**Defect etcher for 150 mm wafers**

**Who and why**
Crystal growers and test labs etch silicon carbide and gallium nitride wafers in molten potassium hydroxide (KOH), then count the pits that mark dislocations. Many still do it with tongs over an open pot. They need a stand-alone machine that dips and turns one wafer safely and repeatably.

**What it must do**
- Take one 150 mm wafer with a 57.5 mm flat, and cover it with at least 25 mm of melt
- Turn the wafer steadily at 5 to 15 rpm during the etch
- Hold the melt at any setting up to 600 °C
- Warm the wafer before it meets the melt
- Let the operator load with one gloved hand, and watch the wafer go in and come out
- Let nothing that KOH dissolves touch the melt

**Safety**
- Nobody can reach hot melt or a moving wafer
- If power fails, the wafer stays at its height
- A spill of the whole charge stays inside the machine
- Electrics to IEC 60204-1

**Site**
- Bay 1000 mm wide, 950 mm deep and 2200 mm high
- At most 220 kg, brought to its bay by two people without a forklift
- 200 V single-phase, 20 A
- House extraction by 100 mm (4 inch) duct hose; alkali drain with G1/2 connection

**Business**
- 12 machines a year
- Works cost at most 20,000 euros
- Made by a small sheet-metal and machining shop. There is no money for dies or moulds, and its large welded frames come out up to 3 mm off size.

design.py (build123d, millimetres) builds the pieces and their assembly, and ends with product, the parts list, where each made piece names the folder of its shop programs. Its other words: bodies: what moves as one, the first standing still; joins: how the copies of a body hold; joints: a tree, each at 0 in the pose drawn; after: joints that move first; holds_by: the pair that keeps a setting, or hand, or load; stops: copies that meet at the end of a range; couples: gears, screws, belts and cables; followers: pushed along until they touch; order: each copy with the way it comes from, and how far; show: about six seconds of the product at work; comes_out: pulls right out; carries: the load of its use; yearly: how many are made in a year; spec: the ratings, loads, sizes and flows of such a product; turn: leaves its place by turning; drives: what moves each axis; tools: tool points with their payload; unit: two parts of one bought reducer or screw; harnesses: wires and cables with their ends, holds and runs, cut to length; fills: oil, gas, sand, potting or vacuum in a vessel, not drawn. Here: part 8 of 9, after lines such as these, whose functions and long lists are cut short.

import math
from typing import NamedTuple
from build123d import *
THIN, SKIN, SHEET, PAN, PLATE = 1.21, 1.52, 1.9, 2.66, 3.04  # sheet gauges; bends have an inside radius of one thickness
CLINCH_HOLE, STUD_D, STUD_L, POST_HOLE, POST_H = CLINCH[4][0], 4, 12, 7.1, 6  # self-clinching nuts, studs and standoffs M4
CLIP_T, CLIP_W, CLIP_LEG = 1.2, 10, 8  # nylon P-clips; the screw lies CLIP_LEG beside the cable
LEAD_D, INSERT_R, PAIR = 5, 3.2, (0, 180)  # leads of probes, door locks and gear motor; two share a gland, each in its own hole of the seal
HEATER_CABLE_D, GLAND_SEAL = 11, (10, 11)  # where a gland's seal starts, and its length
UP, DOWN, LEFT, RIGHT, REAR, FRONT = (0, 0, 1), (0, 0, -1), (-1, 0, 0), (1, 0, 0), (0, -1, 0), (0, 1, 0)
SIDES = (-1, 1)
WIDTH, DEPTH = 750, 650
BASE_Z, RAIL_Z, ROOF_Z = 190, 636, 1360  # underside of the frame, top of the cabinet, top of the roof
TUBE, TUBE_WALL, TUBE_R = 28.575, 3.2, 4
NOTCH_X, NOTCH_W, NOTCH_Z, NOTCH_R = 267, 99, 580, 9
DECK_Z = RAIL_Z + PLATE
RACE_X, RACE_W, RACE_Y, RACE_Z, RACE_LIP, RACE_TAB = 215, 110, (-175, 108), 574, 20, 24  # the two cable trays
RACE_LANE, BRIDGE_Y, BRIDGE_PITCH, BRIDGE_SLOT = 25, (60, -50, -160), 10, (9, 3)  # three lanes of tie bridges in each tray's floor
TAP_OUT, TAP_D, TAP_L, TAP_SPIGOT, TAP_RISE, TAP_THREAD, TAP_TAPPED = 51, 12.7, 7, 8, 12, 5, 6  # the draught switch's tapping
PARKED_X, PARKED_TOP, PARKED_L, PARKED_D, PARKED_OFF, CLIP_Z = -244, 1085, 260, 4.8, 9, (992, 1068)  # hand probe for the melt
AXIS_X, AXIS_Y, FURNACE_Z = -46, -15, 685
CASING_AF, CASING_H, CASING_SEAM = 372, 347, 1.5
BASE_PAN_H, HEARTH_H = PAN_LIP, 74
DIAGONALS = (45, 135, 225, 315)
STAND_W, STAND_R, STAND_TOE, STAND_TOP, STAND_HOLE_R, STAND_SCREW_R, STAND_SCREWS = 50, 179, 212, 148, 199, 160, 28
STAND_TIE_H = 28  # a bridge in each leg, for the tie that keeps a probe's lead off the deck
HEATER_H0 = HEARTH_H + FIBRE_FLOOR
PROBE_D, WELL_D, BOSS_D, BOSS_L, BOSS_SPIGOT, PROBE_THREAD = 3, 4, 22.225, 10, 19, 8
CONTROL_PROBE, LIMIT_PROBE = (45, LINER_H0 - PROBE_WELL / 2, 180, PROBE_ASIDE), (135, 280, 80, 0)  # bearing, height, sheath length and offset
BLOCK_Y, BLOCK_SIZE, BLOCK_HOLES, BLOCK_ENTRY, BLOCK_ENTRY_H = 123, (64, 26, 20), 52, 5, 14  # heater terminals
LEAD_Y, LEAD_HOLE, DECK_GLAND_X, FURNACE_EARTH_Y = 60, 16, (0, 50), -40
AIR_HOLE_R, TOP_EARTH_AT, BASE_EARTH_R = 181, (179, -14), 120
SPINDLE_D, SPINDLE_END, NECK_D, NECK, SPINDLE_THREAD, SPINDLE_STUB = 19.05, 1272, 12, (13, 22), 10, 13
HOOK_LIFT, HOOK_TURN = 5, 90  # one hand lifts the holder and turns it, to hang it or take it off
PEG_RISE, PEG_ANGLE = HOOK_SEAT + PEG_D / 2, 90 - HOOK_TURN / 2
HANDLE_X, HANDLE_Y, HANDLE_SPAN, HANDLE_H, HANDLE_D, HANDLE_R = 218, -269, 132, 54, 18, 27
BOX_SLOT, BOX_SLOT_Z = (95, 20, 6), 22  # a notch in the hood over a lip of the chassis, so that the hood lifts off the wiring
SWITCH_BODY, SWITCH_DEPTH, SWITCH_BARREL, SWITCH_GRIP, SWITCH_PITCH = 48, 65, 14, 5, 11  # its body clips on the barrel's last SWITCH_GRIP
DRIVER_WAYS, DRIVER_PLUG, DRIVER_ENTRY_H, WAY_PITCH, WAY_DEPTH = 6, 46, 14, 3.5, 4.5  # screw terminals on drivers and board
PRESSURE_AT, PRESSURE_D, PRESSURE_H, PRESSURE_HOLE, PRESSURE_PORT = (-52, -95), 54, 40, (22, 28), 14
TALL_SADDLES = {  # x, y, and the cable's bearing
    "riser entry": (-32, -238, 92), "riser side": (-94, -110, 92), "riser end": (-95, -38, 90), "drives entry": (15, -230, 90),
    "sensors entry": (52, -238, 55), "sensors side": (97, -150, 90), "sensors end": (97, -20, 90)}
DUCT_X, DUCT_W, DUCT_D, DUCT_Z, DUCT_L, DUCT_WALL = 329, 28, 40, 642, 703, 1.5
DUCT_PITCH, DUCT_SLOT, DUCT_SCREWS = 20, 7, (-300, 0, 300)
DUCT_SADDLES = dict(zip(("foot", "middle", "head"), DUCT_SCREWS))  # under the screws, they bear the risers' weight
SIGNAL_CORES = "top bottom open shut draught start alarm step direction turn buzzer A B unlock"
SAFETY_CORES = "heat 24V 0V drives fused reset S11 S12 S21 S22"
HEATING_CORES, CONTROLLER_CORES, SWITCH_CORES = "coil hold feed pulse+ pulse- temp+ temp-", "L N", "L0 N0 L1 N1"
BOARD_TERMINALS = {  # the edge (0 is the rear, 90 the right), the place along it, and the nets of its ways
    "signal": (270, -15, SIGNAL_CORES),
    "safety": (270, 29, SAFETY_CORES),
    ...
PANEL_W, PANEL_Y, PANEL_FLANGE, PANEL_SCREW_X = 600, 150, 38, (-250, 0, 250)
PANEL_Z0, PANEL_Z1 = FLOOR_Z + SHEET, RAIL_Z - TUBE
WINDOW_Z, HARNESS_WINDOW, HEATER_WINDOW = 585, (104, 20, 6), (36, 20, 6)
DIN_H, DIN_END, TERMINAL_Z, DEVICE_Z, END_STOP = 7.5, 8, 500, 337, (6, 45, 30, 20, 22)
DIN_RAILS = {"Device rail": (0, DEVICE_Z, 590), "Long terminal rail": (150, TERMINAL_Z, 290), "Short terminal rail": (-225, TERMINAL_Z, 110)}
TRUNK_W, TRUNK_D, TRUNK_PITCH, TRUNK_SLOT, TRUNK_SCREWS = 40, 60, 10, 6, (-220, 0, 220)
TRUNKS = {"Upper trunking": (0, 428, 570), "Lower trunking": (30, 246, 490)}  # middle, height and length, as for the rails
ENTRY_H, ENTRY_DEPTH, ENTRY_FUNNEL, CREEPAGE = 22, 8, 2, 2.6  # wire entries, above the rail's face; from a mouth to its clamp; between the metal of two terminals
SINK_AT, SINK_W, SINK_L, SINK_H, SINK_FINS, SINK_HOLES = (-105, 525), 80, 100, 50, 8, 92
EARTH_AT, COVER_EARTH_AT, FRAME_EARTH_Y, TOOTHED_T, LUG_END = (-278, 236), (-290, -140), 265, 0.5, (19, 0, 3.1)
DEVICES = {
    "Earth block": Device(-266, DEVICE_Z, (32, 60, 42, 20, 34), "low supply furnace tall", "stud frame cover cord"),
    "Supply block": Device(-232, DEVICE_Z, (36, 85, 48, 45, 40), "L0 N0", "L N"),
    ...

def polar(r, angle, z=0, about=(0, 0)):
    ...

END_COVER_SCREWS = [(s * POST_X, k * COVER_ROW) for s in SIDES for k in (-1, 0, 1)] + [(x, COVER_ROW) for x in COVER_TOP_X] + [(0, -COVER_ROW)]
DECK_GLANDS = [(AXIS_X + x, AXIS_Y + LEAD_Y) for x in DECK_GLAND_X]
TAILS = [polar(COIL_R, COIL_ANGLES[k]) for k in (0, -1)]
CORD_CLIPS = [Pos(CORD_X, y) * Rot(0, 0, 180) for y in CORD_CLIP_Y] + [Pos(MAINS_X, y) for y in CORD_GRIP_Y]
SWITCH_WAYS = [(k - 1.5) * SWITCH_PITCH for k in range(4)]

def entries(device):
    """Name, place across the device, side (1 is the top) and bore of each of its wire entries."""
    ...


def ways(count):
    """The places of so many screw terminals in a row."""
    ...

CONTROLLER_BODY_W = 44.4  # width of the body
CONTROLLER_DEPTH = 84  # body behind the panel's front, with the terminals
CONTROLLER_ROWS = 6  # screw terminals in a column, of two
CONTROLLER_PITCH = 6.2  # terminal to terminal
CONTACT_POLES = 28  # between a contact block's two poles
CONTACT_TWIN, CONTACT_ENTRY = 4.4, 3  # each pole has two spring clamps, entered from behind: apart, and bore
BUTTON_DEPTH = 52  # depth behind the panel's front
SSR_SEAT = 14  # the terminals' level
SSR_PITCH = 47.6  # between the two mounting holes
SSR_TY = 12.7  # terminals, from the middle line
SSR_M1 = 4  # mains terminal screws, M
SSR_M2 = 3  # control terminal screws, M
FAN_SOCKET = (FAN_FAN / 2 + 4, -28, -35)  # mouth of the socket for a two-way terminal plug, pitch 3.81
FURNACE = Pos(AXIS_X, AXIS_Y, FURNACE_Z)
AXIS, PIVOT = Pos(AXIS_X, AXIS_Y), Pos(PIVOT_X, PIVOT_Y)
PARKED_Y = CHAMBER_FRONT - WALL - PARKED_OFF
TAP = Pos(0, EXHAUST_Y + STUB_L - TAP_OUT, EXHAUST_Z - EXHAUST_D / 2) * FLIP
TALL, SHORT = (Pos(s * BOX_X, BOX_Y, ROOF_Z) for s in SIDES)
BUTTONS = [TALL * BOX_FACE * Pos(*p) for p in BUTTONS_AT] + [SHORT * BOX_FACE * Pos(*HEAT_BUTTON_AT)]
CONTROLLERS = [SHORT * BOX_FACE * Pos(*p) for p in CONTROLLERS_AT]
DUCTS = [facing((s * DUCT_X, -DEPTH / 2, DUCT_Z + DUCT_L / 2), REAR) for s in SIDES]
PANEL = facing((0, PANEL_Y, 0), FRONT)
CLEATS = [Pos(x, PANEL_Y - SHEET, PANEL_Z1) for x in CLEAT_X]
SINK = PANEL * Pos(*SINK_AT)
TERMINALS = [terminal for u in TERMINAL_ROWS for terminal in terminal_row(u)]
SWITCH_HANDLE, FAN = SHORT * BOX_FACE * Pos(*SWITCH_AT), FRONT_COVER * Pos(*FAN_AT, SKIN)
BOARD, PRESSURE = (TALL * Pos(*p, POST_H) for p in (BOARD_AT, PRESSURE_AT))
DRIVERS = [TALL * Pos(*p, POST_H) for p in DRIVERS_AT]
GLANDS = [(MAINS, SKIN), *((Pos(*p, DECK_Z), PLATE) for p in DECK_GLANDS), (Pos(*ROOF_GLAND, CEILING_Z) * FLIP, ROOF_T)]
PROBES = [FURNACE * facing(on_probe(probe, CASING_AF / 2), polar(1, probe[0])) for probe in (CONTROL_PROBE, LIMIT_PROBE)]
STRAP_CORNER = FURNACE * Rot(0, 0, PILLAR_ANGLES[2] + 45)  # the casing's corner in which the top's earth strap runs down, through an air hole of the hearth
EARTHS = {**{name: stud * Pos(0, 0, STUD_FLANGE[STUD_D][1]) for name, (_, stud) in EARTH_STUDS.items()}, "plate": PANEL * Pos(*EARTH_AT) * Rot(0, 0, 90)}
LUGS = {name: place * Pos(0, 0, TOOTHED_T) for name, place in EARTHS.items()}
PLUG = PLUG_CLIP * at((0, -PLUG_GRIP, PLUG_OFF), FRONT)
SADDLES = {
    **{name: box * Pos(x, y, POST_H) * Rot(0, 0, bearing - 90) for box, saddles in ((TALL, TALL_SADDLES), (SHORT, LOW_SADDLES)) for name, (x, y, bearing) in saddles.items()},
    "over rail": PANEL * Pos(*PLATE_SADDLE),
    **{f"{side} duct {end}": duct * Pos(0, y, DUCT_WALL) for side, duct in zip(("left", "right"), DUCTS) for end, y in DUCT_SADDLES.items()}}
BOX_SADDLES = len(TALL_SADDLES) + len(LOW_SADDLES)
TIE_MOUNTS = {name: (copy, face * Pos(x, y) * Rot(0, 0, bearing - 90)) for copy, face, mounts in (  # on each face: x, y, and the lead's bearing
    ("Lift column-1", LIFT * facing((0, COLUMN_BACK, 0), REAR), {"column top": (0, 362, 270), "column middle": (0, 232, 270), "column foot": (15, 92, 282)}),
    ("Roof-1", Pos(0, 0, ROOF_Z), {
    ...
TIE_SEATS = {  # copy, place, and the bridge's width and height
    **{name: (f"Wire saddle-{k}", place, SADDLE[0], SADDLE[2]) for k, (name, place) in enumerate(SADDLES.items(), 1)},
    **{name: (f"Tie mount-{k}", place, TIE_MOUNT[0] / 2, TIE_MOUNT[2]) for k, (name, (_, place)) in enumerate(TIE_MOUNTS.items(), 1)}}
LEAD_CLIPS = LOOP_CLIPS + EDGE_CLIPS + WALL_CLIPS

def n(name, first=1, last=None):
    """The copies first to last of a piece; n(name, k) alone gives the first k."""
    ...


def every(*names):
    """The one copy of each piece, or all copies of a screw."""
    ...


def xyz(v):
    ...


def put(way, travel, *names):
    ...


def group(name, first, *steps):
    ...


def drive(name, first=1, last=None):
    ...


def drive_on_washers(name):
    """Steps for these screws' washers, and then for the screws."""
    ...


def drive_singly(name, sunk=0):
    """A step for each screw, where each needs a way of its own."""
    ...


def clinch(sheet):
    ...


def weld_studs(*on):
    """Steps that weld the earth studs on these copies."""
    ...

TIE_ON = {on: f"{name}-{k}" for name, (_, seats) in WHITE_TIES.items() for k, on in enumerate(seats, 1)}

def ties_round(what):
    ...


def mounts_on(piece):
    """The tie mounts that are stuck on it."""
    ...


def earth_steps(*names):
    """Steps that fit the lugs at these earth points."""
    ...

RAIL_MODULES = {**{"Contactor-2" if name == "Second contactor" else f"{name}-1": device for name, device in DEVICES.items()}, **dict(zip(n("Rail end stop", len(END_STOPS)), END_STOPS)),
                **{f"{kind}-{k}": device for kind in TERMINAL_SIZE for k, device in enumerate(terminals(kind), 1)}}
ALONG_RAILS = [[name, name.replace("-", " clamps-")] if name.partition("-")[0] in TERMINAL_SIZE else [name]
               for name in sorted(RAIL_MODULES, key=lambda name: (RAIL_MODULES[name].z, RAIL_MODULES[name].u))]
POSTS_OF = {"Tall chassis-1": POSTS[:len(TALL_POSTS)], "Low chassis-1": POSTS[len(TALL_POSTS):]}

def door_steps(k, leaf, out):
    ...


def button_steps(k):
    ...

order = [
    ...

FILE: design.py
    group("low box", ["Low chassis"], *weld_studs("Low chassis-1"), *clinch("Low chassis"), put(DOWN, 10, *POSTS_OF["Low chassis-1"]), *earth_steps("low box", "for low hood"),
          put(FRONT, 110, "Temperature controller", "Controller terminals"), put(FRONT, 110, "Temperature limiter", "Limiter terminals"),
          put(REAR, 110, "Controller clamp", "Limiter clamp"), *button_steps(3),
          put(UP, 160, "Sill trim-2", *n("Wire saddle", len(TALL_SADDLES) + 1, BOX_SADDLES)), *drive("Saddle screw", len(TALL_SADDLES) + 1, BOX_SADDLES),
          put(FRONT, 40, "Main switch plate", "Main switch handle"), put(REAR, 40, "Main switch nut"), put(REAR, 40, "Main switch")),
    put(UP, 620, "@tall box"), put(UP, 620, "@low box"), put(UP, 620, *every("Chassis screw")),
    {"put": ties_round("lead"), "in_place": "tied"},  # once the lift is wired
    {"put": ["Connector boot-1"], "in_place": "threaded"}, {"put": ["Boot clip-1"], "in_place": "opened"}, *drive("Boot clip screw"),
    group("guard side", ["Guard side"], *clinch("Guard side")),
    group("guard", ["Lift guard"], *clinch("Lift guard"), put(LEFT, 20, "@guard side"), put(LEFT, 20, "Guard bracket-1"), put(RIGHT, 20, "Guard bracket-2"), *drive("Guard screw")),
    put(UP, 600, "@guard"), *drive("Bracket screw"),
    group("exhaust", ["Exhaust stub"], put(FRONT, 20, "Exhaust flange"), put(UP, 120, "Exhaust riser"), put(DOWN, 20, "Tap boss"), put(DOWN, 20, "Tap elbow")),
    put(REAR, 60, "Exhaust gasket"), put(REAR, 60, "@exhaust"), *drive_singly("Exhaust screw", TUBE),
    group("holder ring", ["Holder ring"], put(UP, 20, "Holder peg-2")),
    group("holder", ["Holder floor"], put(UP, 20, "@holder ring"), *(put(UP, 20, f"Holder {part}") for part in ("keeper", "bail", "stem")),
          *(put(UP, 70, baffle) for baffle in n("Heat baffle", 2)), put(polar(1, PEG_ANGLE), 20, "Holder peg-1"),
          {"put": ["Wafer-1"], "path": [[0, 0, 10], [180, 0, 0]], "aside": {"Holder keeper-1": [0, 0, 25]}}),
    {"put": ["@holder"], "path": [[0, 0, HOOK_LIFT], [0, 0, -35], [0, 260, 0], [0, 0, -35], [0, 190, 0]], "lead": HOOK_LIFT * 360 / HOOK_TURN, "at": [AXIS_X, AXIS_Y, SPINDLE_END]},
    put(PROBES[0].z_axis.direction, CONTROL_PROBE[2] + 30, "Control thermocouple"),
    {"put": ["Limit thermocouple-1"], "path": [xyz(PROBES[1].z_axis.direction * (LIMIT_PROBE[2] + 20)), [0, 0, 110], [200, 0, 0], [0, 250, 0]]},
    {"put": ["Drip tray-1"], "path": [[0, 0, 10], [11, 0, 0], [0, 0, 80], [300, 0, 0]]},
    *door_steps(1, "Front door-1", FRONT), *door_steps(2, "Side door-1", RIGHT),

    group("controls", ["Control plate"], *clinch("Control plate"), put(REAR, 15, "Plate earth stud"), *earth_steps("plate"),
          put(FRONT, 20, *DIN_RAILS, *TRUNKS, "Heat sink", "Window trim", *n("Harness trim", 2), f"Wire saddle-{BOX_SADDLES + 1}"),
          *drive("Mounting rail screw"), *drive("Trunking screw"), *drive("Heat sink screw"), *drive("Saddle screw", BOX_SADDLES + 1),
          put(FRONT, 20, "Solid state relay base", "Solid state relay", "Solid state relay terminals"), *drive("Relay screw"),
          *(put(FRONT, 130, *sum(ALONG_RAILS[k::2], [])) for k in (0, 1))),
    *(step for k, cleat in enumerate(n("Plate cleat", len(CLEATS)), 1) for step in (group(f"cleat {k}", [cleat], *clinch(cleat)), {"put": [f"@cleat {k}"], "path": [[0, 0, -20], [0, 260, 0]]})),
    *drive_on_washers("Cleat screw"), put(FRONT, 260, "@controls"), *drive("Plate foot screw"), *drive_on_washers("Plate head screw"), *drive("Floor screw", 3, 4),
    *(step for k, s in enumerate(SIDES, 1) for step in (
        group(f"tray {k}", [f"Cable tray-{k}"], *clinch(f"Cable tray-{k}"), put(REAR, 20, f"Tray trim-{k}")), {"put": [f"@tray {k}"], "path": [[0, -10, 0], [0, 0, -80], [300 * s, 0, 0]]},
        {"put": n("Tray lip screw", 2 * k - 1, 2 * k), "path": [[0, 0, -80], [300 * s, 0, 0]]})),
    *drive_on_washers("Tray tab screw"), put(UP, 20, *n("Cord clip", len(CORD_CLIPS)), *mounts_on("Cabinet floor")), *drive("Cord clip screw"), put(DOWN, 20, *mounts_on("Deck bearer-2")),
    *earth_steps("frame", "for rear cover", "for left cover", "for right cover", "for deck"),
    group("rear cover", ["Rear cover"], *weld_studs("Rear cover-1"), *earth_steps("rear cover"),
          put(REAR, 20, "Cable gland-1"), put(FRONT, 20, "Gland nut-1"), put(REAR, 20, "Cord seal"), put(REAR, 30, "Cord boot", "Cord clamp"), put(UP, 60, *n("Notch trim", 2))),
    put(REAR, 140, "@rear cover"), *drive("Cover screw", 1, len(END_COVER_SCREWS)), put(REAR, 140, *n("Wire duct", 2)),
    put(REAR, 60, *n("Wire saddle", BOX_SADDLES + 2, len(SADDLES))), *drive("Duct screw"),

    # Cord and risers are laid and tested through the open front and sides; then everything is shut.
    {"put": ties_round("riser"), "in_place": "tied"}, put(FRONT, 130, *(f"{name} cover" for name in TRUNKS)), put(REAR, 100, *n("Duct cover", 2)),
    group("low hood", ["Low hood"], *weld_studs("Low hood-1"), *earth_steps("low hood"), put(DOWN, 40, "Slot trim-2")),
    group("tall hood", ["Tall hood"], put(DOWN, 40, "Slot trim-1")),
    put(UP, 620, "@tall hood"), put(UP, 620, "@low hood"), *drive("Hood screw"),
    *(group(name, [cover], *weld_studs(cover), *earth_steps(name)) for name, cover in zip(("left cover", "right cover"), n("Side cover", 2))),
    group("front cover", ["Front cover"], *weld_studs("Front cover-1"), *earth_steps("front cover"), put(FRONT, 70, "Filter fan")),
    put(LEFT, 80, "@left cover"), put(RIGHT, 80, "@right cover"), put(FRONT, 100, "@front cover"), *drive("Cover screw", len(END_COVER_SCREWS) + 1),
    put(REAR, 40, "Plug clip"), *drive("Plug clip screw"), put(PLUG.z_axis.direction, 60, "Mains plug"), {"put": every("Hank tie", "Cable tie"), "in_place": "tied"},
]


# ---- Wiring. All wire is fine-stranded, and marked with its net at both ends; clamps take ferrules, screws forks or rings.
LIVE, LINE, NEUTRAL, BOND, HOT_BOND = "4 mm2 orange", "4 mm2 black", "4 mm2 white", "4 mm2 green-yellow", "4 mm2 silicone green-yellow"
AC, FEED, DC = "1.5 mm2 red", "1 mm2 blue", "0.5 mm2 blue"
MAINS_A, HEATER_A, CONTROL_A, SUPPLY_A, ROOF_A, DRIVES_A, MOTOR_A, COILS_A, BOLT_A, GEAR_A, SIGNAL_A = 16, 15, 1, 4, 2.4, 1.8, 1.5, 0.44, 0.17, 0.5, 0.02
CORE_AMPS = {"24V": ROOF_A, "0V": ROOF_A, "drives": DRIVES_A, "fused": DRIVES_A, "unlock": 2 * BOLT_A, **dict.fromkeys(("heat", "feed", "hold", "coil"), COILS_A)}
CORE_COLOURS = "white brown green yellow grey pink blue red black violet grey-pink red-blue white-green brown-green".split()  # DIN 47100
SIGNAL_PAIRS = "top bottom open shut draught start alarm step direction turn buzzer unlock A B"  # as they are twisted, two and two
BOND_D, SIGNAL_D, SAFETY_D, SWITCH_CABLE_D, CONTROLLER_CABLE_D, HEATING_D, TUBE_D = 4.2, 9.2, 8.3, 11.4, 5.7, 7.3, 6
LIFT_STEP, RISER_STEP = "Chassis screw-8", "Duct screw-6"  # the roof is wired once the boxes stand on it, and the rest once the ducts are on
FREE_LENGTHS = {  # the cut list: for each harness, from each end or hold to the next; dressed wires are cut to their way
    "Mains cord": {
        "at plate>floor 1": 36, "floor 1>floor 2": 120, "floor 2>floor 3": 149, "floor 3>floor 4": 130, "floor 4>gland": 97.5, "gland>clamp": 41.5,
        "clamp>behind cover": 400, "duct head>hang 1": 180, "hang 1>gather 1": 107, "gather 1>hang 2": 690, "hang 2>gather 2": 98, "gather 2>hang 3": 635, "hang 3>gather 3": 88,
        "gather 3>hang 4": 540, "hang 4>gather 4": 81, "gather 4>hang 5": 460, "hang 5>gather 5": 86, "gather 5>hang 6": 455, "hang 6>gather 6": 94,
        "gather 6>hang 7": 625, "hang 7>gather 7": 103, "gather 7>hang 8": 740, "hang 8>gather 8": 115, "gather 8>hang 9": 450, "hang 9>plug": 435},
    "Fan lead": {"blocks>fan lead": 150, "fan lead>fan": 300},
    "Casing straps": {"for left casing>left casing": 225, "for right casing>right casing": 225},
    "Frame straps": {"Earth block stud>plate": 57, "Earth block frame>frame": 149, "for deck>deck": 72},
    "Rear cover strap": {"for rear cover>rear cover": 355},
    "Cover straps": {"for left cover>left cover": 315, "for right cover>right cover": 315, "Earth block cover>front cover": 355, "for low hood>low hood": 365},
    "Heater cable": {
        "in furnace>gland": 57, "gland>at plate": 150, "in furnace>coil H2": 62, "in furnace>coil H1": 62, "at plate>H1": 70, "at plate>H2": 70,
        "at plate>PE-furnace": 69},
    "Control probe lead": {"probe>leg": 365, "leg>gland": 180, "gland>plug": 135},
    "Limit probe lead": {"probe>leg": 395, "leg>gland": 240, "gland>plug": 140},
    "Melt probe lead": {"probe>plug": 250},
    "Tall box riser": {
        "tray 1>tray 2": 110, "tray 2>tray 3": 117, "tray 3>duct foot": 330, "duct head>riser entry": 248, "riser entry>riser side": 150, "riser side>riser end": 72,
        "PE-tall>tray 1": 150, "riser end>box": 150, "signal row>signal at plate": 75, "signal at plate>tray 1": 99, "riser end>signal in box": 84,
        "signal in box>signal": 75, "safety row>safety at plate": 75, "safety at plate>tray 1": 104, "riser end>safety in box": 53, "safety in box>safety": 60,
        "screen>signal at plate": 75},
    "Low box riser": {
        "outer lane 1>outer lane 2": 110, "inner lane 1>inner lane 2": 110, "outer lane 2>tray end": 117, "inner lane 2>tray end": 120, "tray end>duct foot": 335,
        "duct head>mains entry": 260, "mains entry>mains side": 141, "mains side>mains end": 148, "duct head>signals entry": 248, "signals entry>signals side": 136,
        "signals side>signals end": 140, "PE-low>outer lane 1": 150, "mains end>box": 85, "switch row>switch at plate": 70, "switch at plate>outer lane 1": 97,
        "mains end>switch in box": 118, "switch in box>switch": 52, "supply row>supply at plate": 70, "supply at plate>outer lane 1": 98,
        "mains end>supply in box": 135, "supply in box>supply": 52, "supply>controller": 145, "heating row>heating at plate": 70, "heating at plate>inner lane 1": 97,
        "screen>heating at plate": 75, "signals end>heating in box": 81, "under bearer>inner lane 1": 100, "control plug>under bearer": 47,
        "signals end>control in box": 145, "control in box>control input": 45, "limit plug>under bearer": 47, "signals end>limit in box": 140,
        "limit in box>limit input": 50},
    "Draught tube": {"tap>slot": 345, "duct head>tube": 254, "tube>switch": 100},
    "Tall box wiring": {
        "stepper>stepper unit": 55, "speed>speed unit": 60, "draught>draught unit": 75, "stop>stop unit": 100, "start>start unit": 85, "reset>reset unit": 100,
        "touch>touch lead": 60, "touch lead>panel": 95},
    "Door lock leads": {
        "front lock>front gland": 130, "front gland>front in box": 36, "front in box>front door": 50, "side lock>wall 1": 110, "wall 1>wall 2": 110,
        "wall 2>wall 3": 125, "wall 3>wall 4": 125, "wall 4>wall 5": 125, "wall 5>side gland": 130, "side gland>side in box": 36, "side in box>side door": 80},
    "Lift motor lead": {"motor>plug": 280},
    "Lift brake lead": {"brake>plug": 290},
    "Gear motor leads": {"tags>can": 40, "can>plug": 70},
    "Lift drives": {
        "motor plug>column top": 305, "brake plug>column top": 290, "column top>column middle": 130, "column middle>column foot": 142, "column foot>drives corner": 150,
        "drives corner>drives right": 83, "drives right>drives left": 64, "drives left>drives entry": 175, "gear plug>arm": 40, "arm>loop": 335, "loop>upper edge": 140,
        "upper edge>lower edge": 100, "lower edge>drives corner": 140, "drives entry>motor": 90, "drives entry>brake": 90, "drives entry>gear": 100},
    "Sensor leads": {
        "bottom sensor>behind guard": 75, "sensors end>bottom": 70, "top sensor>column 1": 84, "column 1>column 2": 120, "column 2>behind guard": 135,
        "sensors end>top": 85, "shut sensor>beside bush": 60, "beside bush>before guard": 90, "sensors end>shut": 115, "open sensor>before guard": 75,
        "sensors end>open": 100, "before guard>beside guard": 115, "beside guard>sensors corner": 105, "behind guard>sensors corner": 51,
        "sensors corner>sensors right": 85, "sensors right>sensors left": 86, "sensors left>sensors entry": 150, "sensors entry>sensors side": 105,
        "sensors side>sensors end": 130},
}


def spot(place):
    return place.position if isinstance(place, Location) else Vector(place)


def heading(place, way):
    """A direction of a unit, in the product's frame."""
    return xyz((place * Pos(way)).position - place.position)


def within(place, *points):
    return [place * Pos(point) for point in points]


def bundle(*diameters):
    return max(1.2 * math.hypot(*diameters), sum(sorted(diameters)[-2:]))


class Harness(dict):
    """A harness, and the step after which it is laid."""

    def __init__(self, name, after, ends=(), holds=()):
        super().__init__(name=name, after=after, ends=dict(ends), holds=dict(holds), runs=[], wires=[], cables=[])

    def run(self, *way, **style):
        """Ends and holds in turn, and between them the places through which the fitter leads it."""
        names, via = [step for step in way if isinstance(step, str)], []
        following = dict(zip(names, names[1:]))
        for step in way:
            via.append(step if isinstance(step, str) else xyz(spot(step)))
            if isinstance(step, str) and step in following:
                via.append(0 if style.get("dressed") else FREE_LENGTHS.get(self["name"], {}).get(f"{step}>{following[step]}", 0))
        self["runs"].append({"via": via, **style})

    def dress(self, *way, duct=None):
        self.run(*way, dressed=True, **({"in": duct} if duct else {}))

    def wire(self, net, first, last, kind, amps=0):
        """An end with one wire needs no pin."""
        self["wires"].append([net, *(pin if "." in pin else f"{pin}.1" for pin in (first, last)), kind, amps])

    def cable(self, kind, d, first, last, cores, size=""):
        """Each core has its net, two pins, colour and amps; where the jacket ends at a strip, the core goes on to its pin as a wire of that size."""
        listed = []
        for k, (net, *pins, colour, amps) in enumerate(cores, 1):
            stripped = [self["ends"][name].get("by") == "strip" for name in (first, last)]
            for name, pin, is_strip in zip((first, last), pins, stripped):
                if is_strip and pin:
                    self.wire(net, f"{name}.{k}", pin, f"{size} {colour}", amps)
            listed.append([net, *(str(k if is_strip else pin) for pin, is_strip in zip(pins, stripped)), colour, amps])
        self["cables"].append({"kind": kind, "d": d, "from": first, "to": last, "cores": listed})


# ---- Ends and holds
def wire_end(on, by, place, point, out, **more):
    return {"on": on, "by": by, "at": xyz(place * Pos(point)), "out": heading(place, out), **more}


def pin_row(on, by, place, pins, out, **more):
    """Terminals that one bundle fans out to, each with its name and place."""
    middle = sum(map(Vector, pins.values()), Vector()) / len(pins)
    return wire_end(on, by, place, middle, out, pins={name: xyz(place * Pos(point)) for name, point in pins.items()}, **more)


def strip(place, along=FRONT):
    return {"by": "strip", "at": xyz(spot(place)), "along": xyz(along)}


def rail_entry(name, side):
    """The copy, mouth and outward way of a terminal on the rails; a name alone is one of the terminal rows, which have a panel and a field side."""
    owner, _, wanted = name.rpartition(" ")
    device = DEVICES[owner] if owner else next(device for _, its_name, device in TERMINALS if its_name == name)
    u, up = next((u, up) for entry, u, up, _ in entries(device) if entry == (wanted if owner else side))
    return next(copy for copy, module in RAIL_MODULES.items() if module == device), (device.u + u, device.z + up * device.size[1] / 2, DIN_H + ENTRY_H), (0, up, 0)


def pole(name, side="panel", **more):
    copy, mouth, out = rail_entry(name, side)
    return wire_end(copy, "ferrule", PANEL, mouth, out, **more)


def field(names):
    """The field side of neighbouring terminals."""
    row = {name: rail_entry(name, "field") for name in names.split()}
    copy, _, out = list(row.values())[len(row) // 2]
    return pin_row(copy, "ferrule", PANEL, {name: mouth for name, (_, mouth, _) in row.items()}, out)


def earth_copy(part, name):
    return f"Earth {part}-{list(EARTHS).index(name) + 1}"


def earth_lug(name):
    return wire_end("Plate earth stud-1" if name == "plate" else earth_copy("stud", name), "ring M4", LUGS[name], LUG_END, RIGHT, drawn=earth_copy("lug", name))


def on_board(name):
    return {"board": "Interface board-1", "ref": f"J{list(BOARD_TERMINALS).index(name) + 1}"}


def board_pins(name):
    return {net: k for k, net in enumerate(BOARD_TERMINALS[name][2].split(), 1)}


def on_driver(k, side, names, first=0):
    """A driver's terminals from the left; side is 1 at the front, -1 at the rear."""
    pins = {name: (x, side * DRIVER_PLUG, DRIVER_ENTRY_H) for name, x in zip(names, ways(DRIVER_WAYS)[first:])}
    return pin_row(("Stepper driver-1", "Speed controller-1")[k], "ferrule", DRIVERS[k], pins, (0, side, 0))


def on_button(k, **clamps):
    """Each clamp by its twin and its pole, both -1 or 1."""
    return pin_row(f"Button contacts-{k + 1}", "ferrule", BUTTONS[k], {name: (i * CONTACT_TWIN / 2, j * CONTACT_POLES / 2, -BUTTON_DEPTH) for name, (i, j) in clamps.items()}, DOWN)


def on_controller(k, column, **rows):
    """Rows count from below. The forks go in from the side, and a screw's pressure plate takes two, back to back."""
    pins = {name: (column * (CONTROLLER_BODY_W - 9) / 2, (row - (CONTROLLER_ROWS - 1) / 2) * CONTROLLER_PITCH, 4 - CONTROLLER_DEPTH) for name, row in rows.items()}
    return pin_row(("Controller terminals-1", "Limiter terminals-1")[k], "fork M3", CONTROLLERS[k], pins, (column, 0, 0), row=xyz(REAR))


def tie(copy, place, along):
    return {"tie": copy, "at": xyz(spot(place)), "along": xyz(along)}


def tied(d, *names):
    """Ties on these saddles and mounts, round a bundle so thick."""
    return {name: {**({"by": TIE_ON[name]} if name in TIE_ON else {"tie": copy}), "at": xyz(place * Pos(0, 0, height + d / 2)), "along": heading(place, FRONT)}
            for name, (copy, place, _, height) in TIE_SEATS.items() if name in names}


def p_clip(copy, place, d):
    return {"by": copy, "at": xyz(place * Pos(0, 0, CLIP_T + d / 2)), "along": heading(place, FRONT)}


def lead_clip(place):
    return p_clip(f"Loop clip-{LEAD_CLIPS.index(place) + 1}", place, LEAD_D)


def in_gland(k, seal, hole=(0, 0), **more):
    return {"by": seal, "at": xyz(GLANDS[k][0] * Pos(*hole[:2], GLAND_SEAL[0] + GLAND_SEAL[1] / 2)), "along": xyz(UP), **more}

# ---- The control plate, wired on the bench
ENTRY_Y = PANEL_Y + DIN_H + ENTRY_H
RELAY_POLES = {"1": (1, -1), "2": (1, 1), "+": (-1, 1), "-": (-1, -1)}  # the solid state relay's side and row
PLATE_WIRES = {  # net, from, to, wire, amps, and its lane in the trunking: height above the middle, and depth
    "Plate mains": [
        ("L0", "Supply block L0", "L0", LIVE, MAINS_A, 0, 30),
        ("N0", "Supply block N0", "N0", LIVE, MAINS_A, 0, 38),
        ("L1", "L1", "Leakage breaker 1", LINE, MAINS_A, 0, 42),
        ("N1", "N1", "Leakage breaker 3", NEUTRAL, MAINS_A, 0, 22),
        ("L3", "Second contactor 1", "Contactor 1", LINE, HEATER_A, -14, 34),
        ("N3", "Second contactor 3", "Contactor 3", NEUTRAL, HEATER_A, -14, 24),
        ("L4", "Contactor 2", "Relay 1", LINE, HEATER_A, 0, 44),
        ("H1", "Relay 2", "H1", LINE, HEATER_A, 0, 28),
        ("H2", "Contactor 4", "H2", NEUTRAL, HEATER_A, 0, 38),
        ("PE", "Earth block furnace", "PE-furnace", BOND, 0, 0, 16),
        ("PE", "Earth block tall", "PE-tall", BOND, 0, 5, 44),
        ("PE", "Earth block low", "PE-low", BOND, 0, 0, 12),
        ("PE", "Earth block supply", "Power supply PE", "1.5 mm2 green-yellow", 0, -5, 12),
        ("L2", "Leakage breaker 2b", "Control breaker 1", LINE, CONTROL_A, 0, 24),  # as thick as the mains, until the 6 A breaker guards them
        ("N2", "Leakage breaker 4b", "Control breaker 3", NEUTRAL, CONTROL_A, 0, 30),
        ("L", "Control breaker 2a", "L", AC, 0.1, -5, 26),
        ("N", "Control breaker 4a", "N", AC, 0.1, -5, 34),
        ("L", "Control breaker 2b", "Power supply L", AC, CONTROL_A, -5, 30),
        ("N", "Control breaker 4b", "Power supply N", AC, CONTROL_A, -5, 26),
    ],
    "Plate controls": [
        ("24V", "Power supply +", "Plus block supply", FEED, SUPPLY_A, -10, 28),
        ("0V", "Power supply -", "Minus block supply", FEED, SUPPLY_A, 5, 32),
        ("24V", "Plus block PLC", "PLC +", DC, 0.9, -14, 34),
        ("0V", "Minus block PLC", "PLC -", DC, 0.5, -14, 32),
        ("24V", "Plus block roof", "24V", FEED, ROOF_A, 5, 28),
        ("0V", "Minus block roof", "0V", FEED, ROOF_A, 5, 24),
        ("0V>PE", "Minus block earth", "screen-tall", "1 mm2 green-yellow", 0, -5, 30),  # the one place where the 24 V is earthed
        ("24V", "Plus block A1", "Safety relay A1", DC, 0.1, -14, 26),
        ("0V", "Minus block A2", "Safety relay A2", DC, 0.1, -14, 30),
        ("fused", "fused", "Safety relay 13", FEED, DRIVES_A, -14, 24),
        ("drives", "Safety relay 14", "drives", FEED, DRIVES_A, -14, 34),
        ("24V", "Plus block 23", "Safety relay 23", DC, SIGNAL_A, -14, 28),
        ("safe", "Safety relay 24", "PLC safe", DC, SIGNAL_A, -14, 30),
        ("S11", "Safety relay S11", "S11", DC, SIGNAL_A, 14, 28),
        ("S12", "Safety relay S12", "S12", DC, SIGNAL_A, 5, 28),
        ("S21", "Safety relay S21", "S21", DC, SIGNAL_A, 0, 28),
        ("S22", "Safety relay S22", "S22", DC, SIGNAL_A, -10, 28),
        ("reset", "reset", "Second contactor 21", DC, SIGNAL_A, -5, 36),
        ("mirror", "Second contactor 22", "Contactor 22", DC, SIGNAL_A, -14, 30),
        ("S34", "Contactor 21", "Safety relay S34", DC, SIGNAL_A, -10, 32),
        ("heat", "heat", "Safety relay 33", DC, COILS_A, -14, 26),
        ("permit", "Safety relay 34", "PLC common", DC, COILS_A, -14, 30),
        ("feed", "PLC heat", "feed", DC, COILS_A, 14, 20),
        ("hold", "hold", "Contactor 13", DC, COILS_A, 0, 36),
        ("coil", "coil", "Contactor A1a", DC, COILS_A, 0, 34),
        ("held", "Contactor 14", "Second contactor 13", DC, COILS_A, -14, 28),
        ("coil", "Second contactor 14", "Second contactor A1b", DC, COILS_A, -14, 30),
        ("coil", "Second contactor A1a", "Contactor A1b", DC, COILS_A / 2, -14, 32),
        ("0V", "Contactor A2b", "Second contactor A2a", DC, COILS_A / 2, -14, 28),
        ("0V", "Second contactor A2b", "Minus block coil", DC, COILS_A, -14, 30),
        ("pulse+", "pulse+", "Relay +", DC, SIGNAL_A, -14, 30),
        ("pulse-", "pulse-", "Relay -", DC, SIGNAL_A, 0, 28),
        ("temp+", "temp+", "PLC temp+", DC, SIGNAL_A, 5, 32),
        ("temp-", "temp-", "PLC temp-", DC, SIGNAL_A, 14, 32),
        *((net, net, f"PLC {net}", DC, CORE_AMPS.get(net, SIGNAL_A), 0, DIN_H + ENTRY_H) for net in SIGNAL_CORES.split()),
    ],
}
PLATE_RISERS = [  # wires that pass between two devices, at x, from the lower trunking to the upper one, with a lane in each
    ("L2", "Leakage breaker 2a", "Second contactor 2", LINE, 130, (-5, 26), (5, 22)),
    ("N2", "Leakage breaker 4a", "Second contactor 4", NEUTRAL, 140, (-14, 30), (10, 22)),
]


def plate_end(name):
    """A wire's end on the control plate, and the places that lead from it toward the trunking: the relay stands off the rails."""
    owner, _, entry = name.rpartition(" ")
    if owner != "Relay":
        return pole(name), []
    side, row = RELAY_POLES[entry]
    u, z, depth = side * (SINK_W / 2 + 20 + 5 * row), row * SSR_TY, SINK_H + SSR_SEAT + 1
    lug = f"ring M{SSR_M1}" if side > 0 else f"fork M{SSR_M2}"
    return (wire_end("Solid state relay terminals-1", lug, SINK, (side * (SSR_PITCH + 1) / 2, z, depth), (side, 0, 0), row=xyz(FRONT)), within(SINK, (u, z, depth + 2)))


def to_lane(x, z, kind, height, depth):
    """From a terminal above or below the nearest trunking, through the nearest slot to a lane."""
    middle = min((level for _, level, _ in TRUNKS.values()), key=lambda level: abs(level - z))
    slot, play = round(x / TRUNK_PITCH) * TRUNK_PITCH, 1.5 if kind in (DC, FEED) else 0
    x = min(max(x, slot - play), slot + play)
    return [(x, PANEL_Y + depth, middle + level) for level in (math.copysign(TRUNK_W / 2 + 4, z - middle), height)]


def through_trunking(harness, first, last, way_in, way_out):
    """Dresses a wire between two ways to its lane; one that goes far lies in the trunking, a short one crosses it aslant."""
    (x0, _, z), (x1, _, _) = way_in[-1], way_out[-1]
    duct = min(TRUNKS, key=lambda name: abs(TRUNKS[name][1] - z))
    if abs(x1 - x0) < 1.5 * TRUNK_PITCH and way_in[-2][2] != way_out[-2][2]:
        way_in, way_out = ([slot, Vector(slot) + Vector(0, 0, math.copysign(TRUNK_SLOT + 1, z - slot[2]))] for slot in (way_in[-2], way_out[-2]))
    harness.dress(first, *way_in, *way_out[::-1], last, duct=f"{duct}-1" if abs(x1 - x0) > 11 * TRUNK_PITCH else None)


def plate_harness(name):
    h = Harness(name, ALONG_RAILS[1][0])
    for net, first, last, kind, amps, *lane in PLATE_WIRES[name]:
        legs = []
        for end in (first, last):
            h["ends"][end], lead = plate_end(end)
            x, _, z = spot(lead[-1] if lead else h["ends"][end]["at"])
            legs.append(lead + to_lane(x, z, kind, *lane))
        through_trunking(h, first, last, *legs)
        h.wire(net, first, last, kind, amps)
    return h


def contactor_feed():
    """Tied down before the devices go on the rail."""
    h = Harness("Contactor feed", f"Saddle screw-{BOX_SADDLES + 1}", holds=tied(bundle(BOND_D, BOND_D), "over rail"))
    for net, first, last, kind, x, lower, upper in PLATE_RISERS:
        h["ends"].update({end: pole(end, after=ALONG_RAILS[1][0]) for end in (first, last)})
        (x0, _, z0), (x1, _, z1) = (h["ends"][end]["at"] for end in (first, last))
        h.dress(first, *to_lane(x0, z0, kind, *lower), *to_lane(x, z0, kind, *lower)[::-1], "over rail", *to_lane(x, z1, kind, *upper), *to_lane(x1, z1, kind, *upper)[::-1], last)
        h.wire(net, first, last, kind, HEATER_A)
    return h


def fan_lead():
    """Over the shut trunking to a tie on the floor; its loop lets the front cover stand off until the plug is drawn."""
    mouths = {net: rail_entry(f"{block_name} block fan", "panel")[1] for net, block_name in (("24V", "Plus"), ("0V", "Minus"))}
    h = Harness("Fan lead", "Duct cover-1", {
        "blocks": pin_row(rail_entry("Plus block fan", "panel")[0], "ferrule", PANEL, mouths, REAR),
        "fan": wire_end("Filter fan-1", "pluggable 3.81 2", FAN, FAN_SOCKET, RIGHT, row=xyz(UP))}, tied(4, "fan lead"))
    h.run("blocks", (-95, 205, 274), (-125, 224, 262), "fan lead", (-165, 295, 226), (-90, 285, 226), (-60, 280, 265), "fan", cover="sleeve")
    for k, net in enumerate(mouths, 1):
        h.wire(net, f"blocks.{net}", f"fan.{k}", DC, 0.13)
    return h


# ---- Earth straps. Those of covers and hood have a loop that lets the sheet stand off far enough to undo the nut.
def earth_straps(name, after, kind, straps, **style):
    """Each strap runs from a lug or a way of the earth block, through its places, to a lug."""
    h = Harness(name, after)
    for first, *places, last in straps:
        h["ends"].update({end: earth_lug(end) if end in LUGS else pole(end) for end in (first, last)})
        h.run(first, *places, last, **style)
        h.wire("PE", first, last, kind)
    return h


def furnace_top_strap():
    """Down a corner of the casing; its lower lug is crimped on once it has passed the hearth's grommet."""
    way = within(STRAP_CORNER, (AIR_HOLE_R, 0, BASE_PAN_H + 4.4), (AIR_HOLE_R, 0, HEATER_H0), (TOP_EARTH_AT[0], 32, CASING_H - PAN - 4.4))
    h = earth_straps("Furnace top strap", earth_copy("nut", "for furnace top"), HOT_BOND, [("for furnace top", *way, "furnace top")], dressed=True)
    h["ends"]["for furnace top"]["fitted_in_place"] = True
    return h


EARTH_HARNESSES = [
    furnace_top_strap(),
    earth_straps("Casing straps", earth_copy("nut", "for furnace top"), HOT_BOND, [
        (f"for {side} casing", *within(FURNACE, (s * 90, 60, 23), (s * 125, 95, 28), (s * 165, 70, 36)), f"{side} casing") for s, side in zip(SIDES, ("left", "right"))]),
    earth_straps("Frame straps", earth_copy("nut", "for deck"), BOND, [
        ("Earth block stud", "plate"), ("Earth block frame", (272, 192, 262), (310, 208, 245), (352, 212, 228), "frame"), ("for deck", "deck")]),
    earth_straps("Rear cover strap", earth_copy("nut", "for deck"), BOND, [("for rear cover", (-355, -170, 250), (-320, -210, 335), (-295, -290, 340), "rear cover")]),
    earth_straps("Cover straps", "Duct cover-1", BOND, [
        *((f"for {side} cover", (s * 358, -s * 60, 225), (s * 358, -s * 100, 250), (s * 364, -s * 60, 274), f"{side} cover") for s, side in zip(SIDES, ("left", "right"))),
        ("Earth block cover", (255, 215, 262), (190, 245, 240), (145, 280, 245), (190, 312, 268), "front cover"),
        ("for low hood", *within(SHORT, (-90, -130, 12), (-85, -95, 55), (-65, -160, 105), (-45, -240, 105)), "low hood")]),
]


# ---- The furnace
def heater_cable():
    """Joined on the bench, with bare ferrules at the hot end; its tail is fed through the deck's gland as the furnace comes down."""
    x, y = DECK_GLANDS[0]
    mouths = {net: (tail[0], BLOCK_Y - BLOCK_SIZE[1] / 2, BASE_PAN_H + BLOCK_ENTRY_H) for net, tail in zip(("H2", "H1"), TAILS)}
    h = Harness("Heater cable", "Base screw-4", {
        **{f"coil {net}": wire_end("Heater terminal block-1", "ferrule", FURNACE, mouth, REAR) for net, mouth in mouths.items()}, "base": earth_lug("furnace"),
        "in furnace": strip((x, y, FURNACE_Z + BASE_PAN_H + 8), DOWN), "at plate": strip((x, PANEL_Y + 6, WINDOW_Z)),
        **{name: pole(name, "field", after="Tray tab screw-4") for name in ("H1", "H2", "PE-furnace")}},
        {"gland": in_gland(1, "Heater cable seal-1", after="@furnace")})
    h.run("in furnace", "gland", "at plate")
    cores = [("H1", "coil H1", "H1", "black", HEATER_A), ("H2", "coil H2", "H2", "white", HEATER_A), ("PE", "base", "PE-furnace", "green-yellow", 0)]
    for net in mouths:
        h.run("in furnace", f"coil {net}")
    h.dress("in furnace", *within(FURNACE * Pos(0, 0, BASE_PAN_H), (0, LEAD_Y, 38), (0, LEAD_Y - 28, 38), (0, 4, 4.4)), "base")
    for _, _, terminal, _, _ in cores:
        h.run("at plate", terminal)
    h.cable("3x4 silicone cable, red", HEATER_CABLE_D, "in furnace", "at plate", cores, "4 mm2 silicone")
    return h


PROBE_NAMES, PROBE_CABLE = ("control", "limit"), "2x0.5 screened PTFE thermocouple cable KX, blue"
PROBE_CORES = {"K+": "red", "K-": "white", "screen": "black"}


def probe_plug(k, out, mates, **more):
    """Half of a plug pair with type K contacts. It lies under the front bearer, out of the fumes, so that a probe is changed without opening the riser."""
    return wire_end("Deck bearer-2", "push-pull 3", TIE_MOUNTS["under bearer"][1], (6.5 * SIDES[k], -80, 9), out, mates=mates, keyed=f"key {'GA'[k]}", after=RISER_STEP, **more)


def probe_lead(k, *slack):
    """The probe's own, with slack to draw it, and its screen on the sheath. The plug goes on once the lead has passed the gland."""
    name, leg = PROBE_NAMES[k], AXIS * Rot(0, 0, DIAGONALS[k])
    h = Harness(f"{name.title()} probe lead", "Limit thermocouple-1", {
        "probe": wire_end(f"{name.title()} thermocouple-1", "lead", PROBES[k], (0, 0, BOSS_L + 40), UP),
        "plug": probe_plug(k, REAR, f"Low box riser.{name} plug", fitted_in_place=True)}, {
        "leg": tie(f"Furnace leg-{k + 1}", leg * Pos(STAND_R + LEAD_D / 2, 0, DECK_Z + STAND_TIE_H), heading(leg, FRONT)),
        "gland": in_gland(2, "Two-hole insert-1", polar(INSERT_R, PAIR[k]))})
    h.run("probe", *slack, "leg", leg * Pos(STAND_R - 20, -SIDES[k] * STAND_W, DECK_Z + STAND_TIE_H + 6), "gland", "plug")
    h.cable(PROBE_CABLE, LEAD_D, "probe", "plug", [(f"{name} {net}", pin, pin, colour, 0) for pin, (net, colour) in enumerate(PROBE_CORES.items(), 1)])
    return h


def melt_probe_lead():
    h = Harness("Melt probe lead", "Melt probe plug-1", {
        "probe": wire_end("Melt probe-1", "lead", Pos(PARKED_X, PARKED_Y), (0, 0, PARKED_TOP + 15), UP),
        "plug": wire_end("Melt probe plug-1", "mould", Pos(PARKED_X, PARKED_Y), (-PARKED_D / 2 - 8, 0, CLIP_Z[0] + 63), UP)})
    h.run("probe", *within(Pos(PARKED_X, PARKED_Y), (0, -4, 1165), (3, -24, 1180), (4, -44, 1155), (-8, -16, 1095)), "plug")
    h.cable("2x0.5 silicone thermocouple cable KX, black", 6, "probe", "plug", [("K+", 1, 1, "red", 0), ("K-", 2, 2, "white", 0)])
    return h


# ---- The risers: from the terminal rows along a tray, out by a notch in a sleeve, up a duct and over the roof's edge into a box
NOTCH_MIDDLE = (NOTCH_Z + PANEL_Z1) / 2
BUNDLE_Z = RACE_Z + 2  # a bundle's underside in a tray, on its sleeve and the trim


def riser(name, side):
    """Made on the bench and tied into its tray there, since no hand gets over a tray that hangs."""
    return Harness(name, f"Tray trim-{SIDES.index(side) + 1}")


def along_tray(h, name, side, d, lanes):
    """A bundle so thick, in its lane at each row of bridges."""
    copy = f"Cable tray-{SIDES.index(side) + 1}"
    ties = {f"{name} {k}": tie(copy, (side * (RACE_X + lane * RACE_LANE), y, BUNDLE_Z + d / 2), REAR) for k, (lane, y) in enumerate(zip(lanes, BRIDGE_Y), 1)}
    h["holds"].update(ties)
    h.run(*ties)


def up_duct(h, start, side, d, branches):
    """A trunk so thick; at the duct's head it parts into branches, each with its thickness and its three saddles in the box."""
    k = SIDES.index(side)
    duct = {f"duct {end}": hold for end, hold in zip(DUCT_SADDLES, tied(d, *(f"{('left', 'right')[k]} duct {end}" for end in DUCT_SADDLES)).values())}
    h["holds"].update(duct)
    x, y, _ = duct["duct foot"]["at"]
    h.run(start, (side * (NOTCH_X - 20), -280, NOTCH_MIDDLE), (side * NOTCH_X, -DEPTH / 2, NOTCH_MIDDLE), (x - side * 16, y - 4, NOTCH_MIDDLE + 14), "duct foot", cover="grey sleeve")
    h.dress(*duct, duct=f"Wire duct-{k + 1}")
    for name, thickness in branches.items():
        box = [f"{name} {place}" for place in ("entry", "side", "end")]
        h["holds"].update(tied(thickness, *box))
        h.run("duct head", (x, y + 4, ROOF_Z + 18), (x - side * 16, HANDLE_Y, ROOF_Z + 34), *box)


def taped_in_duct(k, d, depth):
    """On a finger of the wall toward the machine's middle, just above the top saddle."""
    place = DUCTS[k] * Pos(-SIDES[k] * ((DUCT_W - d) / 2 - DUCT_WALL - 1), DUCT_SADDLES["head"] + DUCT_PITCH / 2, depth)
    return {"by": "tape", "on": f"Wire duct-{k + 1}", "at": xyz(place), "along": xyz(UP)}


def connected(h):
    """A riser's ends, saddles and mounts wait for the rear cover and the ducts."""
    for part in (*h["ends"].values(), *h["holds"].values()):
        if "on" in part or "board" in part or part.get("tie", "").startswith(("Wire saddle", "Tie mount")):
            part["after"] = RISER_STEP
    return h


def over_terminals(x):
    """A jacket ends just past the control plate's window."""
    return strip((x, PANEL_Y + 6, WINDOW_Z))


def box_earth(h, terminal, first_tie, last_tie, lug):
    h["ends"].update({terminal: pole(terminal, "field"), "box": earth_lug(lug)})
    h.run(terminal, (h["ends"][terminal]["at"][0], PANEL_Y + 4, WINDOW_Z), first_tie)
    h.run(last_tie, "box")
    h.wire("PE", terminal, "box", BOND)


def tall_box_riser():
    """24 V only. The signal cable's screen is earthed at the control plate, and cut back in the box."""
    h, trunk = riser("Tall box riser", -1), bundle(SIGNAL_D, SAFETY_D, BOND_D)
    along_tray(h, "tray", -1, trunk, (0, 0, 1))
    up_duct(h, "tray 3", -1, trunk, {"riser": trunk})
    box_earth(h, "PE-tall", "tray 1", "riser end", "tall box")
    for name, nets, kind, d, size, x, in_box in (("signal", SIGNAL_PAIRS, "7x2x0.25 screened twisted pair cable, grey", SIGNAL_D, "0.25 mm2", -235, (-98, 45, 23)),
                                                 ("safety", SAFETY_CORES, "10x0.5 cable, grey", SAFETY_D, "0.5 mm2", -190, (-87, 14, 21))):
        h["ends"].update({f"{name} row": field(BOARD_TERMINALS[name][2]), f"{name} at plate": over_terminals(x), f"{name} in box": strip(TALL * Pos(in_box)), name: on_board(name)})
        h.run(f"{name} row", f"{name} at plate", "tray 1")
        h.run("riser end", f"{name} in box", name)
        cores = [(net, f"{name} row.{net}", f"{name}.{board_pins(name)[net]}", colour, CORE_AMPS.get(net, SIGNAL_A)) for net, colour in zip(nets.split(), CORE_COLOURS)]
        h.cable(kind, d, f"{name} at plate", f"{name} in box", cores + [("screen", "screen", None, "black", 0)] * (name == "signal"), size)
    h["ends"]["screen"] = pole("screen-tall", "field")
    h.run("screen", "signal at plate")
    return connected(h)


def low_box_mains(h):
    """To the main switch and back, and the controllers' supply. In the box the bared cores lie in sleeves."""
    mouths = {net: (u, 0, -SWITCH_DEPTH) for net, u in zip(SWITCH_CORES.split(), SWITCH_WAYS)}
    h["ends"].update({
        "switch row": field(SWITCH_CORES), "switch at plate": over_terminals(252), "switch in box": strip(SWITCH_HANDLE * Pos(0, -4, -SWITCH_DEPTH - 55)),
        "switch": pin_row("Main switch-1", "ferrule", SWITCH_HANDLE, mouths, DOWN),
        "supply row": field(CONTROLLER_CORES), "supply at plate": over_terminals(227), "supply in box": strip(SHORT * Pos(-46, 145, 85)),
        "supply": on_controller(1, 1, L=5, N=4), "controller": on_controller(0, 1, L=5, N=4)})
    for name, nets, colours, amps, kind, d, size in (("switch", SWITCH_CORES, "orange orange black white", MAINS_A, "4x4 600 V cable, grey", SWITCH_CABLE_D, "4 mm2"),
                                                     ("supply", CONTROLLER_CORES, "black white", 0.1, "2x0.75 300 V cable, black", CONTROLLER_CABLE_D, "0.75 mm2")):
        h.run(f"{name} row", f"{name} at plate", "outer lane 1")
        h.run("mains end", f"{name} in box")
        h.run(f"{name} in box", name, cover="sleeve")
        h.cable(kind, d, f"{name} at plate", f"{name} in box", [(net, f"{name} row.{net}", f"{name}.{net}", colour, amps) for net, colour in zip(nets.split(), colours.split())], size)
    h.run("supply", *within(SHORT, (-52, 178, 100), (-30, 162, 108), (10, 165, 104)), "controller", cover="sleeve")
    for net in CONTROLLER_CORES.split():
        h.wire(net, f"supply.{net}", f"controller.{net}", "0.75 mm2 red", 0.05)


def heating_cable(h):
    """Between the control plate and both instruments; its screen is earthed at the plate."""
    h["ends"].update({
        "heating row": field(HEATING_CORES), "screen": pole("screen-low", "field"), "heating at plate": over_terminals(198), "heating in box": strip(SHORT * Pos(32, 115, 32)),
        "pulse": on_controller(0, 1, plus=1, minus=0), "reading": on_controller(0, -1, plus=4, minus=3),
        "limit in": on_controller(1, 1, feed=0), "limit out": on_controller(1, 1, hold=1),
        "button": on_button(2, hold=(1, -1), coil=(1, 1)), "button link": on_button(2, hold=(-1, -1))})
    h.run("heating row", "heating at plate", "inner lane 1")
    h.run("screen", "heating at plate")
    h.run("signals end", "heating in box")
    for end, places in (("pulse", [(30, 150, 65), (30, 189, 65)]), ("reading", [(34, 135, 50), (106, 150, 84), (106, 189, 84)]),
                        ("limit in", [(22, 135, 40), (-44, 160, 62), (-44, 189, 62)]), ("button", [(26, 132, 50), (-68, 130, 112)])):
        h.dress("heating in box", *within(SHORT, *places), end)
    h.dress("limit out", *within(SHORT, (-62, 189, 69), (-66, 195, 98)), "button link")
    h.wire("hold", "limit out.hold", "button link.hold", DC, COILS_A)
    pins = {"pulse+": "pulse.plus", "pulse-": "pulse.minus", "temp+": "reading.plus", "temp-": "reading.minus", "hold": "button.hold", "coil": "button.coil", "feed": "limit in.feed"}
    cores = [(net, f"heating row.{net}", pin, colour, CORE_AMPS.get(net, SIGNAL_A)) for (net, pin), colour in zip(pins.items(), CORE_COLOURS)]
    h.cable("4x2x0.25 screened twisted pair cable 300 V, grey", HEATING_D, "heating at plate", "heating in box", cores + [("screen", "screen", None, "black", 0)], "0.25 mm2")


def probe_extensions(h):
    """From the plugs under the deck to both instruments, where their screens are cut back."""
    h["holds"].update(tied(bundle(LEAD_D, LEAD_D), "under bearer"))
    h.run("under bearer", "inner lane 1")
    for k, (name, in_box) in enumerate(zip(PROBE_NAMES, ((100, 150, 62), (15, 150, 76)))):
        h["ends"].update({f"{name} plug": probe_plug(k, FRONT, f"{name.title()} probe lead.plug"),
                          f"{name} in box": strip(SHORT * Pos(in_box)), f"{name} input": on_controller(k, -1, plus=1 + 2 * k, minus=2 * k)})
        h.run(f"{name} plug", "under bearer")
        h.run("signals end", f"{name} in box", f"{name} input")
        inputs = (f"{name} input.plus", f"{name} input.minus", None)
        h.cable(PROBE_CABLE, LEAD_D, f"{name} plug", f"{name} in box",
                [(f"{name} {net}", pin, to, colour, 0) for pin, ((net, colour), to) in enumerate(zip(PROBE_CORES.items(), inputs), 1)], "0.5 mm2 PTFE")


def low_box_riser():
    """Mains and screened signals share sleeve and duct, and lie apart in the tray and in the box."""
    h, mains, signals = riser("Low box riser", 1), (SWITCH_CABLE_D, CONTROLLER_CABLE_D, BOND_D), (HEATING_D, LEAD_D, LEAD_D)
    along_tray(h, "outer lane", 1, bundle(*mains), (1, 1))
    along_tray(h, "inner lane", 1, bundle(*signals), (-1, -1))
    trunk = bundle(*mains, *signals)
    h["holds"]["tray end"] = tie("Cable tray-2", (RACE_X, BRIDGE_Y[-1], BUNDLE_Z + trunk / 2), REAR)
    for lane in ("outer lane 2", "inner lane 2"):
        h.run(lane, "tray end")
    up_duct(h, "tray end", 1, trunk, {"mains": bundle(*mains), "signals": bundle(*signals)})
    box_earth(h, "PE-low", "outer lane 1", "mains end", "low box")
    for add_cables in (low_box_mains, heating_cable, probe_extensions):
        add_cables(h)
    return connected(h)


def draught_tube():
    """From the exhaust's elbow through a slot of the left duct, so that the cover shuts over it, to the draught switch. A wrap of tape keeps it from sliding in the slot."""
    slot = DUCTS[0] * Pos(DUCT_W / 2, 5 * DUCT_PITCH, 26)
    h = Harness("Draught tube", RISER_STEP, {
        "tap": wire_end("Tap elbow-1", "fitting", TAP, (-20, 0, TAP_L + 12), LEFT),
        "switch": wire_end("Draught switch-1", "fitting", PRESSURE, (0, -PRESSURE_D / 2 - PRESSURE_PORT, BOX_SLOT_Z - POST_H), REAR)}, {
        "slot": {"by": "tape", "on": "Wire duct-1", "at": xyz(slot), "along": heading(Rot(0, 22, 8), LEFT)},
        "duct head": taped_in_duct(0, TUBE_D, 29), **tied(TUBE_D, "tube")})
    h.run("tap", (-65, -348, 1008), (-120, -349, 995), (-210, -351, 1016), (-280, -351, 1068), "slot")
    h.dress("slot", *within(slot, (-22, 9, 3), (-22, 60, 6), (-7, 150, 5)), "duct head", duct="Wire duct-1")
    h.run("duct head", (-316, -344, 1380), (-302, -269, 1398), (-274, -215, 1378), "tube", "switch")
    h["cables"].append({"kind": "PU hose 6x4, white", "d": TUBE_D, "from": "tap", "to": "switch"})
    return h
